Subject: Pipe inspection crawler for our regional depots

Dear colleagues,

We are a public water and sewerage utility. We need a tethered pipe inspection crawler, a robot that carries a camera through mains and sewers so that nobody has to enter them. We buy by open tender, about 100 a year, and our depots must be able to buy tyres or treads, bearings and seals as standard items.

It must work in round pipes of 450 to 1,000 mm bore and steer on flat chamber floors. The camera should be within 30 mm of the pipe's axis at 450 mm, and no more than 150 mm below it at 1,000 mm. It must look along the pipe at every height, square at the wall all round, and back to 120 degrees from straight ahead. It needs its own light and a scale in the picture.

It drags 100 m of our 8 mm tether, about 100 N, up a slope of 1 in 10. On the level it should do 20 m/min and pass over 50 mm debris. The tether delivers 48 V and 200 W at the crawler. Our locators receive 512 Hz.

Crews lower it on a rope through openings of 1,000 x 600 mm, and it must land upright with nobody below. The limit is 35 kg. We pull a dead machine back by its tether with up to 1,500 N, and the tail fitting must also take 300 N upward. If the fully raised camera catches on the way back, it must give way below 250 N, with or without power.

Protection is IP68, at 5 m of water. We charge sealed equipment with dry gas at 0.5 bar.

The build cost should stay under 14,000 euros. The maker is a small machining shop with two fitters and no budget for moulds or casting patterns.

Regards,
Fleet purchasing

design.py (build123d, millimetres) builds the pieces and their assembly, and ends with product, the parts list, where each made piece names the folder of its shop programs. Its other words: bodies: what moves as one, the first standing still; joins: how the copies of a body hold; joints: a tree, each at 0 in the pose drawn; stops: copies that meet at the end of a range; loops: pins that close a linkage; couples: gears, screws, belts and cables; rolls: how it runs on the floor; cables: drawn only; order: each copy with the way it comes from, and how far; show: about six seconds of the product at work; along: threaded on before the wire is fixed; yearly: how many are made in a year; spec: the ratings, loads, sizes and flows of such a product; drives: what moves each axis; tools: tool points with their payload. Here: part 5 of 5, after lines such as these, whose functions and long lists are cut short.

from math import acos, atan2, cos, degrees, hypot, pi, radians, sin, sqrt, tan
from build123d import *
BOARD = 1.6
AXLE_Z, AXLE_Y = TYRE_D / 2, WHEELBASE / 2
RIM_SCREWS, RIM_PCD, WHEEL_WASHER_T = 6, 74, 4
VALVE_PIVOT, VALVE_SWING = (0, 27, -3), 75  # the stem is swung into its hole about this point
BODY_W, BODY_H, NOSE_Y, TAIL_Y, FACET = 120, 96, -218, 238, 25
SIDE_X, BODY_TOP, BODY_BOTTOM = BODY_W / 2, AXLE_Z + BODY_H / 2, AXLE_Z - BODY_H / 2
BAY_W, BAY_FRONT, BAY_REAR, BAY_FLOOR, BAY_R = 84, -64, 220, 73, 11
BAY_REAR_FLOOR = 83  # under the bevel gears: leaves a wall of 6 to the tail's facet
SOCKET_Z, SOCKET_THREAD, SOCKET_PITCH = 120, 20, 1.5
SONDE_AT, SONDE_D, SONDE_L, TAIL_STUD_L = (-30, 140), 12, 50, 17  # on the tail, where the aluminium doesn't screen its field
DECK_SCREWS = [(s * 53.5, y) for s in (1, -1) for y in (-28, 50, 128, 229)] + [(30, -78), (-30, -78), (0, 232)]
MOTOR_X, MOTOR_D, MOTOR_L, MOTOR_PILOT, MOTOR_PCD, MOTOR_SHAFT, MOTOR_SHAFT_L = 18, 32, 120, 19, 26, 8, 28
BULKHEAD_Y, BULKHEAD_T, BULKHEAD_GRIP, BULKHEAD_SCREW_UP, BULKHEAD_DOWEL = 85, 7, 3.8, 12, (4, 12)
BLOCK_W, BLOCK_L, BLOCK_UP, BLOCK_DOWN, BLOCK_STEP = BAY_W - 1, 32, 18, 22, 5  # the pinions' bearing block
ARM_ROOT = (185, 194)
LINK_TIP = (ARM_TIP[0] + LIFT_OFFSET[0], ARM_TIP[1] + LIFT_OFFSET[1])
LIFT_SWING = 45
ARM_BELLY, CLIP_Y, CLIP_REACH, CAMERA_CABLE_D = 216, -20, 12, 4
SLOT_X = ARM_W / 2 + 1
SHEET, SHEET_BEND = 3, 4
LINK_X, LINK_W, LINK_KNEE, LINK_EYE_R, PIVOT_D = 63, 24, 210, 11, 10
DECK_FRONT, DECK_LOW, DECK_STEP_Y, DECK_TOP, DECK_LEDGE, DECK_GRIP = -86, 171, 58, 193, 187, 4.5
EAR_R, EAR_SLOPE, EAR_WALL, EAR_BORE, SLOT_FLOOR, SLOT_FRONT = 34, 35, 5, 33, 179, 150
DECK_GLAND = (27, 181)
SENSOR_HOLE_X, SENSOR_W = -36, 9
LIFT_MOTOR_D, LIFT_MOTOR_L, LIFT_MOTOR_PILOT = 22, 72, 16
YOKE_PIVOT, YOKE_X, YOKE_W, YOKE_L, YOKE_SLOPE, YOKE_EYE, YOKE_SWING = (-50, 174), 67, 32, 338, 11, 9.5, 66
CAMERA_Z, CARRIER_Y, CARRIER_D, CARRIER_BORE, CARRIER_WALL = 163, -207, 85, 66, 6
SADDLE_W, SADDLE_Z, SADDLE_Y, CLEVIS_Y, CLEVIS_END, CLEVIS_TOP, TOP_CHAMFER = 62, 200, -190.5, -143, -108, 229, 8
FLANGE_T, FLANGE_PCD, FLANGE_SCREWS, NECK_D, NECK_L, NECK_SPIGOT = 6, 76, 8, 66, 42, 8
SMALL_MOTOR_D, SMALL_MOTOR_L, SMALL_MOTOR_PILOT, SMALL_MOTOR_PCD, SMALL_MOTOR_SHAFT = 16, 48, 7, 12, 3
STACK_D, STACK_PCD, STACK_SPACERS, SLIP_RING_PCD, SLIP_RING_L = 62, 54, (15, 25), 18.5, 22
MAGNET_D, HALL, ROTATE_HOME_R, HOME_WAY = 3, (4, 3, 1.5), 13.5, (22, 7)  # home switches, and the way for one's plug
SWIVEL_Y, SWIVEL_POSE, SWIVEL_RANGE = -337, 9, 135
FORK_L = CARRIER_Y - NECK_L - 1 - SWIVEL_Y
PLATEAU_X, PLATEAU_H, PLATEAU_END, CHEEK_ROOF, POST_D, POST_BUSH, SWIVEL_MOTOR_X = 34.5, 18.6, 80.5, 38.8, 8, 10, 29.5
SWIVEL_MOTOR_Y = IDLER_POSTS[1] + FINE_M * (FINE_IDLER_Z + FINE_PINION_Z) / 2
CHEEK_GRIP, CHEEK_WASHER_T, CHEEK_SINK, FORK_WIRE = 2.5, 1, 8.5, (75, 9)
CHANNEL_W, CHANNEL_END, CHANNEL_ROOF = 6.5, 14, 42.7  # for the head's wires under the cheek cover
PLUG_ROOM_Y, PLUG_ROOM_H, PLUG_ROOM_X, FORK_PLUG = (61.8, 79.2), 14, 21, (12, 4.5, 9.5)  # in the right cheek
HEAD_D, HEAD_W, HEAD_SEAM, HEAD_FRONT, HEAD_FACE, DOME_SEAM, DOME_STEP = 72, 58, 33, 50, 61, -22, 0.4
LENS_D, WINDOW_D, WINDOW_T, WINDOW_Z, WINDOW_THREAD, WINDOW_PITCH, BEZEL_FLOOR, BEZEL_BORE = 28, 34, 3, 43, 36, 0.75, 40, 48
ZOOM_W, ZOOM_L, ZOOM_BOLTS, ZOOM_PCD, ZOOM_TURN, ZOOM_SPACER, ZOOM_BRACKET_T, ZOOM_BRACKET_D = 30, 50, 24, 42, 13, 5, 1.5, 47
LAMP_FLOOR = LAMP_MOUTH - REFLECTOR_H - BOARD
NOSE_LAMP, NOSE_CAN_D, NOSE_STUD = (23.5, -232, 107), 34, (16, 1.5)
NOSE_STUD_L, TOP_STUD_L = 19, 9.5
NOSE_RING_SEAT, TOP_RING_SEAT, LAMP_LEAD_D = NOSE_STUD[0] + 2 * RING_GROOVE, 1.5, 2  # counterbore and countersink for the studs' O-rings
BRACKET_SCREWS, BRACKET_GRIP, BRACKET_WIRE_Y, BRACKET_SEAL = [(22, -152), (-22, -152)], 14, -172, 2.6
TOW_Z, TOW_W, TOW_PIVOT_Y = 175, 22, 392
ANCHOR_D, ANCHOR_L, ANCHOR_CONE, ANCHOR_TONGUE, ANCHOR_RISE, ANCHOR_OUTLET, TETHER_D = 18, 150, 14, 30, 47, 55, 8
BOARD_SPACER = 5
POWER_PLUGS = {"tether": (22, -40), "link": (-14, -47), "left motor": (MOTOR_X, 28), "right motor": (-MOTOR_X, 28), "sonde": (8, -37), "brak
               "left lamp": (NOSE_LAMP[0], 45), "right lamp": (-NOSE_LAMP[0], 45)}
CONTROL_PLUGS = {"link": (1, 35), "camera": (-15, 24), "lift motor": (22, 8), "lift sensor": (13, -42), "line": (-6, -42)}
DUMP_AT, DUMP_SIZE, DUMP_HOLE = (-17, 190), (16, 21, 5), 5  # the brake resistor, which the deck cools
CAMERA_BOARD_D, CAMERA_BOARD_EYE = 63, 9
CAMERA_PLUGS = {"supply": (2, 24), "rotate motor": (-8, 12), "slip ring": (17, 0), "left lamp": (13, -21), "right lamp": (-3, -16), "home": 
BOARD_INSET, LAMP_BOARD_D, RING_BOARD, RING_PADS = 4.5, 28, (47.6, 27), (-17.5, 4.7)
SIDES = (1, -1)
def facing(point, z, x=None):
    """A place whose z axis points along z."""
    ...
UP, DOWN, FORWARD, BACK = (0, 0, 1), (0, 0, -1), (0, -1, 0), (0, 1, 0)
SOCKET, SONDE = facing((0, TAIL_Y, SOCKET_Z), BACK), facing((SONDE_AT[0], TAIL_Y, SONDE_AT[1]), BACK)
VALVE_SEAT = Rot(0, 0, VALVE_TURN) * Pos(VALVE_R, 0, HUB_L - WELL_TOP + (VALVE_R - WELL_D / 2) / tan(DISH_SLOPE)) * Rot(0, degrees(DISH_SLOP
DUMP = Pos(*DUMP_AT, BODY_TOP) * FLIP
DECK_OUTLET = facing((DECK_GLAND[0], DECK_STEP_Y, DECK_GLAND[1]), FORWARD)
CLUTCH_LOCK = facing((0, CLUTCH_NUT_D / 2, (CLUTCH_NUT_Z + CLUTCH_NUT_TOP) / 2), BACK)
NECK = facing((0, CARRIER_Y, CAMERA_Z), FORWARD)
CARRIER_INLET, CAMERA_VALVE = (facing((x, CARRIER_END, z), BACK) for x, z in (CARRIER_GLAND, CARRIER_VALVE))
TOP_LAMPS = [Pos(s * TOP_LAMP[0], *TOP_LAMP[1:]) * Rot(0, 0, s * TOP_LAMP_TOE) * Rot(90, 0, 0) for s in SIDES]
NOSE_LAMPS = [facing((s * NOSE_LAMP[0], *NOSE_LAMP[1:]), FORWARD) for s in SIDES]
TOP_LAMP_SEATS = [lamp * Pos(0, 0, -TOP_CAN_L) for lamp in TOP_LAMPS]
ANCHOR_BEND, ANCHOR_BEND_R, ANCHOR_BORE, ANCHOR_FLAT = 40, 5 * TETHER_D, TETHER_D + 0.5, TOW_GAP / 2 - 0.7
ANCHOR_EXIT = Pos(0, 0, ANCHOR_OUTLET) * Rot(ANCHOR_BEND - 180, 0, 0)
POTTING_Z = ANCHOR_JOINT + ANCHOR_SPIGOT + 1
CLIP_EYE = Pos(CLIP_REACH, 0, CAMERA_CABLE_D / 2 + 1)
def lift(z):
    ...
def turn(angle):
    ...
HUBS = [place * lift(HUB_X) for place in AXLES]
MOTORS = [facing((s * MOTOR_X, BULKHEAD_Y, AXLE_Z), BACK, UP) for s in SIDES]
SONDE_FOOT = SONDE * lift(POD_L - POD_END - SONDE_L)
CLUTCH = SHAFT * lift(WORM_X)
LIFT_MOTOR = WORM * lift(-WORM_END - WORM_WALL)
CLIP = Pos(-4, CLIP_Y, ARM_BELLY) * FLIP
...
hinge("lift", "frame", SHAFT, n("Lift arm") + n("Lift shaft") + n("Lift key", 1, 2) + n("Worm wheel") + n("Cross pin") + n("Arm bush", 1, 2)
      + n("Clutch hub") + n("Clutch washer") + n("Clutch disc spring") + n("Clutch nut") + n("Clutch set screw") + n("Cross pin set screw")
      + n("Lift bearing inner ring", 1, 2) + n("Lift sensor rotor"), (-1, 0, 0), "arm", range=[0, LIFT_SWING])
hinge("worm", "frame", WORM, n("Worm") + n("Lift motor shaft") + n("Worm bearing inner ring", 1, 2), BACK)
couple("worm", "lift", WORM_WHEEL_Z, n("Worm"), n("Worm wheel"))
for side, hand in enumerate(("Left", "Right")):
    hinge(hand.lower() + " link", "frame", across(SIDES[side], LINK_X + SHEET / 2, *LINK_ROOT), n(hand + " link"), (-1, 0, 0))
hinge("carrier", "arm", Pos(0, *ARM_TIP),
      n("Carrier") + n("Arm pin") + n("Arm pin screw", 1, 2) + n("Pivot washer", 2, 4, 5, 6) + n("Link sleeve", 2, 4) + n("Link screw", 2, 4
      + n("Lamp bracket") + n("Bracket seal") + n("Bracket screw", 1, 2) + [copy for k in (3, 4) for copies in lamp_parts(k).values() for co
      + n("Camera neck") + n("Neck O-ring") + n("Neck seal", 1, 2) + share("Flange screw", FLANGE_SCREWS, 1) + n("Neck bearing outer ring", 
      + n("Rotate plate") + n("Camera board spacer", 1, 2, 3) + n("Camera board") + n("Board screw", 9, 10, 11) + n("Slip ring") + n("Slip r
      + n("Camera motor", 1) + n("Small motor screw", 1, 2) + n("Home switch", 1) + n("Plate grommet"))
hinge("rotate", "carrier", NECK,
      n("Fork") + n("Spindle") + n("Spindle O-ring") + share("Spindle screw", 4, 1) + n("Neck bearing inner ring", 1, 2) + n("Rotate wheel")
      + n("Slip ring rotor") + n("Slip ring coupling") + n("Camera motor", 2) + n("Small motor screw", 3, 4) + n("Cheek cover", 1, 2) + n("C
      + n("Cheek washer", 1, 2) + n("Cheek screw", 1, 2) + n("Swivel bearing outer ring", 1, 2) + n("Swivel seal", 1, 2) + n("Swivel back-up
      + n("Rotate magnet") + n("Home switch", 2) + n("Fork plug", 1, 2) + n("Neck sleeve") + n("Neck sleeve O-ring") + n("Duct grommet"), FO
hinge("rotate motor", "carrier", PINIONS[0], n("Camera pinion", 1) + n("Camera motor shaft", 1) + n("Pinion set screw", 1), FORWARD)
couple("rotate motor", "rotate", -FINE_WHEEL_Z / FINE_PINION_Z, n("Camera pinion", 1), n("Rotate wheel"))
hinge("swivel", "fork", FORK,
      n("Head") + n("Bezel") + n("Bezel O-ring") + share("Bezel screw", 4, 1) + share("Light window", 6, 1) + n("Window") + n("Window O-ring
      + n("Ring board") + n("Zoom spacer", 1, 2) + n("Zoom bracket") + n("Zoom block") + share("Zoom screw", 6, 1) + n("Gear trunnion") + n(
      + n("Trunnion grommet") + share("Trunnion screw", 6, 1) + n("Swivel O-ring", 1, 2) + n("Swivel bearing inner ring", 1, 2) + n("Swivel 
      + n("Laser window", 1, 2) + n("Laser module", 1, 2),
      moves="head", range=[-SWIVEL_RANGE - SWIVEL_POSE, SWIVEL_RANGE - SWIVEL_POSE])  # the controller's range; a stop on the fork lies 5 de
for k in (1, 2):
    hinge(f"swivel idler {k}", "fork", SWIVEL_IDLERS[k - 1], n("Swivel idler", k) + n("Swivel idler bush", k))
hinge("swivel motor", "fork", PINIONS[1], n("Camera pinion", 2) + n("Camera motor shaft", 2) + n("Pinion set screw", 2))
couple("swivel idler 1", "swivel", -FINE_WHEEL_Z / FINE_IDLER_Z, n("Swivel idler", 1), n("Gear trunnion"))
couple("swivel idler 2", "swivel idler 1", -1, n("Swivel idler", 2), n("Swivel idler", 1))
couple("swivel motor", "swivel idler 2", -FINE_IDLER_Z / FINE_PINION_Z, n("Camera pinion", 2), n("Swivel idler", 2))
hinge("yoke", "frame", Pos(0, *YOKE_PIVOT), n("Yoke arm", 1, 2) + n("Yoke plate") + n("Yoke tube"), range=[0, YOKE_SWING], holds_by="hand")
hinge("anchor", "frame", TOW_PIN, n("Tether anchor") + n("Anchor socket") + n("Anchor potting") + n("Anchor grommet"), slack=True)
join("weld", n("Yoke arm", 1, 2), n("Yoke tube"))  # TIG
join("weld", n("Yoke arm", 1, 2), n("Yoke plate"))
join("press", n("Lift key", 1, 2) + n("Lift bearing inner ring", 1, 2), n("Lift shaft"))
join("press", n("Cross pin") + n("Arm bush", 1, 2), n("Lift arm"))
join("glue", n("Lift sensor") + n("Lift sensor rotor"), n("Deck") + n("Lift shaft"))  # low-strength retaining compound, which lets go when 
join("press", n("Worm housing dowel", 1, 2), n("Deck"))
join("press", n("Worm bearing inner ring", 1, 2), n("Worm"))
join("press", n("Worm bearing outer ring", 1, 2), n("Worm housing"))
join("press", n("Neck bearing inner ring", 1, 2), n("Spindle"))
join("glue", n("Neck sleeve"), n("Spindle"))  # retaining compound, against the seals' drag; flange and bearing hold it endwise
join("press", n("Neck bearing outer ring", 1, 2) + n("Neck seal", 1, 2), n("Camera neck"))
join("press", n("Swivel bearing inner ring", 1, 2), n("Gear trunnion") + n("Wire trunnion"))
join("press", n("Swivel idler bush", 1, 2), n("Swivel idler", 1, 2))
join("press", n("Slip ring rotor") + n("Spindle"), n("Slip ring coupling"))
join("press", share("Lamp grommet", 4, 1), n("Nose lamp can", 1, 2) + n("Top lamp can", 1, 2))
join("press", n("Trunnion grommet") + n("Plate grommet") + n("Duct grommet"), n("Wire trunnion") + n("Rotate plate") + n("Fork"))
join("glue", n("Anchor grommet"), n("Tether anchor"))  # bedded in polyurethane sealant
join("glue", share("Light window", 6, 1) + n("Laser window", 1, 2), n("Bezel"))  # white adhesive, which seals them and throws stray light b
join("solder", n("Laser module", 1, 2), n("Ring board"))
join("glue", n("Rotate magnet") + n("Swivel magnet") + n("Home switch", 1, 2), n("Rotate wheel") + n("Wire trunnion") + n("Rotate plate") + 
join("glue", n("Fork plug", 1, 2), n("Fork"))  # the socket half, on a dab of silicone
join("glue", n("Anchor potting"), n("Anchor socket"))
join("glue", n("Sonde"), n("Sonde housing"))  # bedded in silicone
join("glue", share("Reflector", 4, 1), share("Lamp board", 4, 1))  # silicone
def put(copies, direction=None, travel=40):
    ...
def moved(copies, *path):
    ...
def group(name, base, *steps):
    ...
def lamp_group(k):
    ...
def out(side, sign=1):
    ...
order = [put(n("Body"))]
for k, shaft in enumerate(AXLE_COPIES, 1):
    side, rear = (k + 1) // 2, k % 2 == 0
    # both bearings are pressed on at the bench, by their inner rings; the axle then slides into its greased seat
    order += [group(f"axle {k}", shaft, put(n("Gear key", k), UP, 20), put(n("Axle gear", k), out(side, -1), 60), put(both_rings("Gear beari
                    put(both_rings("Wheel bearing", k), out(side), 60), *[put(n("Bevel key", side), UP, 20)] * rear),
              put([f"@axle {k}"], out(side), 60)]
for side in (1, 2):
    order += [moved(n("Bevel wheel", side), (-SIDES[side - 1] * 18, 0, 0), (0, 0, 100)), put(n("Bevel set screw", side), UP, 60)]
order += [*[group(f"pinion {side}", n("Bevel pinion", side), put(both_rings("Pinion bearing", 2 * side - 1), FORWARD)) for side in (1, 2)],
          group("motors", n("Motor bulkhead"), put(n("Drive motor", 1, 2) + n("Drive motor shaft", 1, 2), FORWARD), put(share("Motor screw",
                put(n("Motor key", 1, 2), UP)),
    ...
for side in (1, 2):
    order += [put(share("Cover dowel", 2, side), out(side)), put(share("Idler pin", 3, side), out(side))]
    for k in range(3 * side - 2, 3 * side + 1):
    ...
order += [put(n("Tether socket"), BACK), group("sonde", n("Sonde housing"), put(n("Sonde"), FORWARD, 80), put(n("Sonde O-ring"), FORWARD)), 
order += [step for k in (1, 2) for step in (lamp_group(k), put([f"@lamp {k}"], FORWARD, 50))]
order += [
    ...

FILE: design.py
    # the slip ring's leads go through the spindle to their plugs in the right cheek, and only then the cheeks are shut
    group("camera", n("Camera neck"), put(both_rings("Neck bearing", 1), FORWARD), *[put(n("Neck seal", k), FORWARD) for k in (1, 2)], put(["@fork"], FORWARD, 80),
          put(both_rings("Neck bearing", 2), BACK), put(["@rotate wheel"], BACK), put(n("Wheel set screw"), out(1), 50), put(n("Slip ring coupling"), BACK),
          put(n("Neck O-ring"), BACK),
          put(n("Plate spacer", 1, 2, 3), BACK), put(["@rotate drive"], BACK), put(n("Camera board spacer", 1, 2, 3), BACK, 70), put(n("Camera board"), BACK),
          put(n("Board screw", 9, 10, 11), BACK), put(n("Fork plug", 1, 2) + n("Duct grommet"), out(2)),
          *[put(n(name, side), out(side)) for side in (1, 2) for name in ("Cheek seal", "Cheek cover", "Cheek washer", "Cheek screw")]),
    lamp_group(3), lamp_group(4),
    group("top lamps", n("Lamp bracket"), *[put([f"@lamp {k}"], way(LAMPS[k - 1]), 70) for k in (3, 4)], put(n("Bracket seal"), DOWN)),
    # the lamps' leads and the camera cable reach out of the carrier's mouth, and are plugged in before the camera goes home
    group("carrier", n("Carrier"), put(n("Gland", 2) + n("Gas valve", 2), BACK), put(["@top lamps"], UP, 60), put(n("Bracket screw", 1, 2), UP), put(["@camera"], FORWARD, 100),
          *[moved(n("Flange screw", k), (0, -14, 0), (-50 if 3 < k < 7 else 50, 0, -6)) for k in range(1, FLANGE_SCREWS + 1)]),
    group("worm", n("Worm"), put(both_rings("Worm bearing", 1), FORWARD), put(both_rings("Worm bearing", 2), BACK)),
    group("lift drive", n("Worm housing"), put(["@worm"], BACK, 70), put(n("Worm plate"), BACK), put(share("Worm end screw", 4, 1), BACK),
          put(n("Lift motor") + n("Lift motor shaft"), FORWARD), put(share("Worm end screw", 4, 2), FORWARD, 100)),
    group("arm", n("Lift arm"), *[put(n("Arm bush", side), out(side)) for side in (1, 2)], put(n("Cable clip"), DOWN), put(n("Clip screw"), DOWN)),
    group("clutch", n("Clutch hub"), *[put(n(name), out(1)) for name in ("Worm wheel", "Clutch washer", "Clutch disc spring", "Clutch nut")],
          put(n("Clutch set screw"), way(CLUTCH * CLUTCH_LOCK))),
    # both bearings are pressed on by their inner rings, the second in the deck with the shaft's other end on the anvil; the caps slide over them
    group("shaft", n("Lift shaft"), put(n("Lift key", 1), UP), put(n("Lift key", 2), DOWN), put(both_rings("Lift bearing", 1), out(1))),
    *[group(f"cap {side}", n("Shaft cap", side), put(n("Cap O-ring", side), out(side, -1))) for side in (1, 2)],
    group("deck", n("Deck"), put(n("Gas valve"), UP, 60), put(n("Plug O-ring"), UP, 60), put(n("Service plug"), UP, 60), put(n("Gland", 1), FORWARD, 160),
          *[put(n("Lift seal", side), out(side), 60) for side in (1, 2)], put(["@clutch"], DOWN, 80), put(["@arm"], UP, 70), put(["@shaft"], out(1), 130),
          put(n("Cross pin"), UP, 70), put(n("Cross pin set screw"), UP), put(n("Lift sensor") + n("Lift sensor rotor"), out(2), 60),
          put(both_rings("Lift bearing", 2), out(2)),
          *[step for side in (1, 2) for step in (put([f"@cap {side}"], out(side)), put(share("Cap screw", 4, side), out(side)))],
          put(n("Worm housing dowel", 1, 2), DOWN), put(["@lift drive"], DOWN), put(n("Worm housing screw", 1, 2, 3), DOWN),
          put(n("Brake resistor"), DOWN), put(n("Resistor screw"), DOWN), put(share("Board spacer", 8, 1), DOWN),
          put(n("Power board") + n("Control board"), DOWN), put(share("Board screw", 8, 1), DOWN), put(["@carrier"], FORWARD, 60), put(n("Arm pin"), out(1), 110),
          *[step for side in (1, 2) for step in (put(n("Pivot washer", side + 4), out(side), 60), put(n("Arm pin screw", side), out(side), 60))]),
    put(n("Deck seal"), UP), put(["@deck"], UP, 90), put(share("Deck screw", len(DECK_SCREWS), 1), UP, 100)]
for side, hand in enumerate(("Left", "Right"), 1):
    order += [put(copies, out(side), 90) for copies in (share("Link sleeve", 2, side), n(hand + " link"), share("Pivot washer", 2, side), share("Link screw", 2, side))]
order += [group("yoke", n("Yoke tube"), *[put(n("Yoke arm", side), out(side)) for side in (1, 2)], put(n("Yoke plate"), BACK)), put(["@yoke"], UP, 100),
          *[put(n(name, side), out(side), 90) for side in (1, 2) for name in ("Yoke sleeve", "Yoke screw")],
          put(n("Tow bar"), BACK), put(share("Tow bar screw", 4, 1), BACK, 190),
          group("socket", n("Anchor socket"), {"put": n("Anchor potting"), "in_place": "poured"}),
          group("anchor", n("Tether anchor"), put(n("Anchor grommet"), way(ANCHOR * Rot(-90, 0, 0))), put(["@socket"], way(ANCHOR)), put(n("Anchor sleeve"), out(1))),
          put(["@anchor"], UP, 60), put(n("Anchor bolt"), out(1)), put(n("Anchor nut"), out(2)), put(n("Tether plug"), BACK, 190)]
for k in range(1, 5):
    side, pivot = (k + 1) // 2, HUBS[k - 1] * VALVE_SEAT * facing(VALVE_PIVOT, (1, 0, 0))
    # the bent stem goes along the slot and is hooked through its hole; the limp tube that hangs on it is tucked into the tyre
    hooked = {**put(n("Tyre valve", k), out(side, -1), 70), "turn": {"at": spot(pivot), "axis": way(pivot), "angle": VALVE_SWING}}
    order += [group(f"wheel {k}", n("Wheel hub", k), hooked, put(n("Tyre", k), out(side, -1), 90), {"put": n("Inner tube", k), "in_place": "threaded"},
                    put(n("Rim ring", k), out(side, -1)), put(share("Rim screw", RIM_SCREWS, k), out(side, -1))),
              put([f"@wheel {k}"], out(side), 60), *[put(n(name, k), out(side), 90) for name in ("Wheel washer", "Wheel lock washer", "Wheel screw")]]


def cable(d, finish, *runs, bend=3.1):
    """runs: a body and the corners that it carries. Each corner is rounded to bend diameters, if its legs allow."""
    corners = [(body, Vector(c.position if isinstance(c, Location) else c)) for body, *places in runs for c in places]
    legs = [b[1] - a[1] for a, b in zip(corners, corners[1:])]
    through = [(*corners[0], legs[0])]
    for (body, corner), before, after in zip(corners[1:], legs, legs[1:]):
        room = min(leg.length * (0.95 if leg is legs[0] or leg is legs[-1] else 0.49) for leg in (before, after))
        cut = min(room, bend * d * tan(radians(before.get_angle(after)) / 2))
        through += [(body, corner - before.normalized() * cut, before)] * (cut > 0.1) + [(body, corner + after.normalized() * cut, after)]
    through.append((*corners[-1], legs[-1]))
    return {"d": d, "finish": finish, "through": [[body, spot(Pos(p)), spot(Pos(leg.normalized()))] for body, p, leg in through]}


def leaving(board, plug, height):
    """From a plug's pins straight away from its board."""
    return [board * Pos(*plug, BOARD + z) for z in (0, height)]


def power(name, level):
    return leaving(DECK_BOARDS[0], POWER_PLUGS[name], DECK_PINS - level)


def control(name, level):
    return leaving(DECK_BOARDS[1], CONTROL_PLUGS[name], DECK_PINS - level)


def camera(name, height):
    return leaving(CAMERA_BOARD, CAMERA_PLUGS[name], height)


def motor_lead(side, name):
    """Looped beside its motor, so that the deck lifts far enough to unplug it."""
    x, wall, y, low = SIDES[side] * MOTOR_X, SIDES[side] * (BAY_W / 2 - 4), BULKHEAD_Y - MOTOR_L - 15, BAY_FLOOR + 12
    return cable(4, BLACK, ("frame", MOTORS[side] * lift(-MOTOR_L), (x, y, AXLE_Z), (x, y, low), (wall, 15, low), (wall, 15, OVER_MOTORS), *power(name, OVER_MOTORS)[::-1]))


def socket_lead(d, x, y, *end):
    """Looped behind the bevel gears, so that the deck lifts far enough to unplug it."""
    wall, low = BAY_W / 2 - 9, BAY_REAR_FLOOR + 4
    loop = [(x, y, SOCKET_Z), (-wall, y, SOCKET_Z), (-wall, y, low), (wall, y - 4, low), (wall, y - 8, OVER_MOTORS), (end[0][0], y - 8, OVER_MOTORS)]
    return cable(d, BLACK, ("frame", (x, TAIL_Y - TAIL_STUD_L, SOCKET_Z), *loop, *end))


def nose_lamp_lead(side, name):
    s, plug = SIDES[side], power(name, BAY_FLOOR + 3)
    x, y = s * NOSE_LAMP[0], BAY_FRONT + 7
    return cable(LAMP_LEAD_D, RED, ("frame", NOSE_LAMPS[side] * lift(LAMP_FLOOR), (x, y, NOSE_LAMP[2]), (s * 35, y, 140), (s * 36, y + 14, 140),
                                    (s * 36, y + 14, BAY_FLOOR + 3), *plug[::-1]))


def top_lamp_lead(k, name):
    x, notch = SIDES[k] * 1.2, CAMERA_Z + CAMERA_BOARD_D / 2 - 2
    start = camera(name, 22)
    return cable(LAMP_LEAD_D, RED, ("carrier", *start, (x, start[1].position.Y, notch), (x, BRACKET_WIRE_Y, notch), (x, BRACKET_WIRE_Y, SADDLE_Z + 8),
                          TOP_LAMP_SEATS[k] * lift(-TOP_STUD_L - 6), TOP_LAMPS[k] * lift(LAMP_FLOOR)))


def rotor_lead(shift, *end):
    """From the slip ring through the spindle and the fork's cross hole to a plug."""
    way_in = PLATE * lift(10.2), FORK * Pos(0, FORK_L + 1), FORK * Pos(-3, FORK_WIRE[0] + 0.5, FORK_WIRE[1])
    return cable(1.4, RED, ("fork", *[Pos(shift) * p for p in way_in], *end))


def head_lead(d, z, *end):
    """From its plug under the right cheek cover, through the grommet between the stops, and in an arch into the hollow trunnion."""
    over, plug = CHANNEL_ROOF - 1.3, FORK_PLUGS[0] * Pos(0, -z, FORK_PLUG[2])
    duct = [DUCT * Pos(r, -z, level) for r, level in ((54, DUCT_LEVEL), (15.2, DUCT_LEVEL), (8.3, over), (0, over))]
    return cable(d, RED, ("fork", plug, plug * lift(4.5), *duct), ("head", HEAD * Pos(RING_PADS[0], z), *end))


BLACK, RED, DECK_PINS = "black rubber", "red plastic", BODY_TOP - BOARD_SPACER - BOARD
OVER_MOTORS, UNDER_PLUGS, RISER_Y = AXLE_Z + BLOCK_UP + 3.2, 142, DECK_STEP_Y + 17.5
LIFT_LEAD, SENSOR_LEAD = LIFT_MOTOR * Pos(-0.4 * LIFT_MOTOR_D, 0, 3 - LIFT_MOTOR_L), (SENSOR_HOLE_X - 1, ARM_ROOT[0], ARM_ROOT[1] - 13)
ROTATE_LEAD = SMALL_MOTORS[0] * turn(-128) * Pos(0.4 * SMALL_MOTOR_D, 0, 2.5 - SMALL_MOTOR_L)
HITCH, HITCH_Y = TOW_W / 2 + 11.5, TOW_PIVOT_Y - 50
SERVICE_LOOP = [NECK * Pos(x, y, -z) for x, y, z in ((-6, 11, 70), (-6, -16, 74), (22, -16, 75), (18, 8, 72), (-3, 5, 65))]
SWIVEL_PLUG, DUMP_LEAD = FORK_PLUGS[1] * lift(FORK_PLUG[2]), DUMP * Pos(0, DUMP_SIZE[1] - DUMP_HOLE, DUMP_SIZE[2] / 2)

# Rails
#   48 V at the socket, 4.2 A (6.3 A fuse): from the surface unit, which makes up the drop of 100 m of 1 mm2. The stop button on the reel cuts it, and so every drive.
#   12 V, 3 A: step-down converter on the power board; by the ribbon to the control board. Its branches: camera cable, limited to 1.8 A;
#     behind that the slip ring, 0.63 A fuse; nose lamps, 1 A fuse; sonde, 0.25 A fuse.
#   3.3 V, 0.1 A (0.25 A on the control board): a regulator on each of these three boards.
# Loads
#   wheel motors, 48 V 1.7 A (2.5 A peak), and encoders: two 100 V bridges on the power board, which hold a mean of 2.7 A, driving or braking, one six-core lead each
#   nose lamps, 12 V 0.27 A each, and sonde: power board, two-core leads
#   lift motor, 12 V 0.75 A (limited to 1 A): bridge on the control board; lift potentiometer: its analogue input, three-core lead
#   inclinometer, pressure sensor and watchdog: on the control board
#   tether's RS-485 pair with its own ground, and balanced video pair: five-core lead to the control board, which isolates both from the 48 V return
#   top lamps, 12 V 0.27 A each; rotate motor, 12 V 0.2 A, encoder and home switch; the camera's pressure sensor: camera board
#   swivel motor, 12 V 0.2 A, encoder and home switch; zoom block, 0.25 A; LED ring, 0.13 A; two lasers, 0.02 A each:
#     camera board, through 14 ways of the slip ring and the two plugs in the fork
#   No brakes or fans: the worm holds the lift, the gearheads the camera; an idle bridge shorts its motor, and on a slope the encoders hold the wheels.
#   The reel pulls a dead crawler back by its tether; a snag folds the raised camera down against the lift's clutch.
cables = [
    cable(TETHER_D, "#e39a6b plastic", ("anchor", ANCHOR * lift(POTTING_Z), ANCHOR * lift(ANCHOR_L + 8), ANCHOR * Pos(0, -32, 2 * ANCHOR_L)), bend=8),
    cable(TETHER_D, BLACK, ("anchor", ANCHOR * lift(POTTING_Z), ANCHOR * ANCHOR_EXIT, ANCHOR * ANCHOR_EXIT * lift(42)),
          ("frame", (14, 449, 200), (14, 449, SOCKET_Z), SOCKET * lift(120), SOCKET * lift(80)), bend=ANCHOR_BEND_R / TETHER_D),
    cable(13, "#dcc49a plastic", ("frame", (HITCH + 6, 425, TOW_Z + 3),
                                  *[(a * HITCH, HITCH_Y + 3.5 * k, TOW_Z + b * HITCH) for k, (a, b) in enumerate(((1, 1), (-1, 1), (-1, -1), (1, -1)), -3)],
                                  (HITCH, HITCH_Y + 3.5, TOW_Z + HITCH), (-HITCH - 4, HITCH_Y + 7, TOW_Z + HITCH), (-24, 465, 172), (90, 515, 171), (260, 510, 166)), bend=10),
    socket_lead(4, 2.5, 202, (0, 150, OVER_MOTORS), (0, 100, OVER_MOTORS), *power("tether", OVER_MOTORS)[::-1]),
    socket_lead(3, -2.5, 208, (-5, 150, OVER_MOTORS), *control("line", OVER_MOTORS)[::-1]),
    cable(3, RED, ("frame", DUMP_LEAD, DUMP_LEAD * Pos(0, 14), (-38, 150, UNDER_PLUGS), (-38, 90, UNDER_PLUGS), (-38, 60, OVER_MOTORS), *power("brake", OVER_MOTORS)[::-1])),
    cable(1, "grey plastic", ("frame", *power("link", UNDER_PLUGS), *control("link", UNDER_PLUGS)[::-1])),
    motor_lead(0, "left motor"), motor_lead(1, "right motor"), nose_lamp_lead(0, "left lamp"), nose_lamp_lead(1, "right lamp"),
    cable(2.5, RED, ("frame", SONDE_FOOT, SONDE * lift(-35), (-10, 188, UNDER_PLUGS), (-10, 150, UNDER_PLUGS), (-10, 110, OVER_MOTORS), (-10, -20, OVER_MOTORS),
                     (POWER_PLUGS["sonde"][0], -20, OVER_MOTORS), *power("sonde", OVER_MOTORS)[::-1])),
    cable(2.5, RED, ("frame", LIFT_LEAD, Pos(0, 0, UNDER_PLUGS - LIFT_LEAD.position.Z) * LIFT_LEAD, *control("lift motor", UNDER_PLUGS)[::-1])),
    cable(1.5, RED, ("frame", (-SLOT_X - EAR_WALL - SENSOR_W, *SENSOR_LEAD[1:]), SENSOR_LEAD, (*SENSOR_LEAD[:2], 148), (-18, 175, 148), *control("lift sensor", 148)[::-1])),
    # the camera cable lies on the deck in a loop that opens as the arm rises; a turn in the carrier lets the camera draw out
    cable(CAMERA_CABLE_D, BLACK,
          ("frame", *control("camera", UNDER_PLUGS), (DECK_GLAND[0], RISER_Y, UNDER_PLUGS), (DECK_GLAND[0], RISER_Y, DECK_GLAND[1]), DECK_OUTLET * lift(22),
           (DECK_GLAND[0], -15, DECK_GLAND[1]), (-34, -15, DECK_LOW + 6), (-34, 25, DECK_LOW + 14)),
          ("arm", CLIP * CLIP_EYE * Pos(0, -40, 8), CLIP * CLIP_EYE * Pos(0, -14), CLIP * CLIP_EYE * Pos(0, 20)),
          ("carrier", CARRIER_INLET * lift(45), CARRIER_INLET * lift(-20), *SERVICE_LOOP, *camera("supply", 13.4)[::-1])),
    top_lamp_lead(0, "left lamp"), top_lamp_lead(1, "right lamp"),
    cable(2, RED, ("carrier", ROTATE_LEAD, *camera("rotate motor", 18.9)[::-1])),
    cable(2.4, RED, ("carrier", PLATE * lift(-SLIP_RING_L), CAMERA_BOARD * lift(BOARD + 8), *camera("slip ring", 8)[::-1])),
    cable(1, RED, ("carrier", HOME_SWITCHES[0] * Pos(0, HALL[1] / 2, 1), PLATE * Pos(0, HOME_WAY[0], SHEET + 1), PLATE * Pos(0, HOME_WAY[0], -10), PLATE * Pos(-2.5, 27.6, -18),
                   CAMERA_BOARD * Pos(-2.5, -27.6, BOARD + 10), *camera("home", 10)[::-1])),
    rotor_lead((0, 0, 0.8), FORK_PLUGS[0] * Pos(4.5, 0)),
    rotor_lead((1.5, 1.2, -0.8), FORK_PLUGS[1] * lift(-6), FORK_PLUGS[1]),
    cable(1.2, RED, ("fork", SWIVEL_PLUG, SWIVEL_PLUG * lift(5), FORK * Pos(-PLUG_ROOM_X - 7, 68, -12.5), FORK * Pos(-PLUG_ROOM_X - 7, SWIVEL_MOTOR_Y),
                     SMALL_MOTORS[1] * lift(-SMALL_MOTOR_L))),
    cable(0.8, RED, ("fork", SWIVEL_PLUG * Pos(-4, 0), SWIVEL_PLUG * Pos(-4, 0, 4), FORK * Pos(-PLATEAU_X - 1.5, 66, -11.5), FORK * Pos(-PLATEAU_X - 0.8, 25, -16),
                     HOME_SWITCHES[1] * Pos(0, -5, 0.8), HOME_SWITCHES[1] * Pos(0, -HALL[1] / 2, 0.8))),
    # folded beside the zoom block, so that the bezel draws out to its plugs
    head_lead(1.3, -0.7, *[HEAD * Pos(x, y, z) for x, y, z in ((RING_PADS[0], -0.7, -17), (-18.5, -9.5, -17), (-19.3, -8.8, 12), (-ZOOM_W / 2, -8.8, 12))]),
    head_lead(1, 0.7, *[HEAD * Pos(RING_PADS[0], y, z) for y, z in ((0.7, -17), (8, -17), (8, 14), (RING_PADS[1], 26), (RING_PADS[1], BEZEL_FLOOR - BOARD))])]

product = {
    "name": "Pipe inspection crawler",
    "yearly": 100,
    "pieces": pieces,
    "bodies": bodies,
    "joins": joins,
    "joints": joints,
    "couples": couples,
    "loops": [{"between": [hand + " link", "carrier"], "at": [s * (LINK_X + SHEET / 2), *LINK_TIP], "axis": [1, 0, 0]} for s, hand in zip(SIDES, ("left", "right"))],
    "stops": [{"joint": "yoke", "at": 0, "between": ["Yoke tube-1", "Deck-1"]}, {"joint": "yoke", "at": YOKE_SWING, "between": ["Yoke arm-1", "Side cover-1"]}],
    "rolls": {"along": list(FORWARD), "wheels": [["left drive", "Tyre-2"], ["right drive", "Tyre-4"], ["left front wheel", "Tyre-1"], ["right front wheel", "Tyre-3"]]},
    "drives": [
        # 103 x 3 to 1: 35 rpm, 25 m/min
        *[{"joint": hand + " drive", "by": n("Drive motor", k) + n("Drive motor shaft", k), "rated": 12, "peak": 17, "speed": 208} for k, hand in ((1, "left"), (2, "right"))],
        # 531 x 28 to 1: 211 mm of rise in 10.5 s; the worm locks itself, and the arm's tail meets the deck one degree past the range
        {"joint": "lift", "by": n("Lift motor") + n("Lift motor shaft"), "rated": 25, "peak": 35, "speed": 4.3},
        # 516 x 2.9 to 1
        *[{"joint": name, "by": n("Camera motor", k) + n("Camera motor shaft", k), "rated": rated, "peak": 1.3 * rated, "speed": 32}
          for k, name, rated in ((1, "rotate", 1), (2, "swivel", 0.8))]],
    "tools": [{"on": "Window-1", "at": spot(HEAD * lift(HEAD_FRONT)), "payload_kg": 0}],
    "cables": cables,
    "order": order,
    "show": [{"light": True, "seconds": 0.4}, {"move": {"roll": 300}, "seconds": 1.5}, {"move": {"lift": LIFT_SWING}, "seconds": 1.5},
             {"move": {"swivel": -90 - SWIVEL_POSE}, "seconds": 0.8}, {"move": {"rotate": 360}, "seconds": 1.8}, {"move": {"swivel": 0, "lift": 0}, "seconds": 1.2}],
    "spec": {"grams": 30000, "volts": 48, "watts": 200, "ip": 68,
             "loads": [{"on": "Tether anchor-1", "newtons": 1500, "way": list(BACK)}, {"on": "Tow bar-1", "newtons": 300, "way": list(UP), "at": spot(TOW_PIN)},
                       {"in": "Body-1", "bar": 0.5}, {"in": "Carrier-1", "bar": 0.5}]},
}
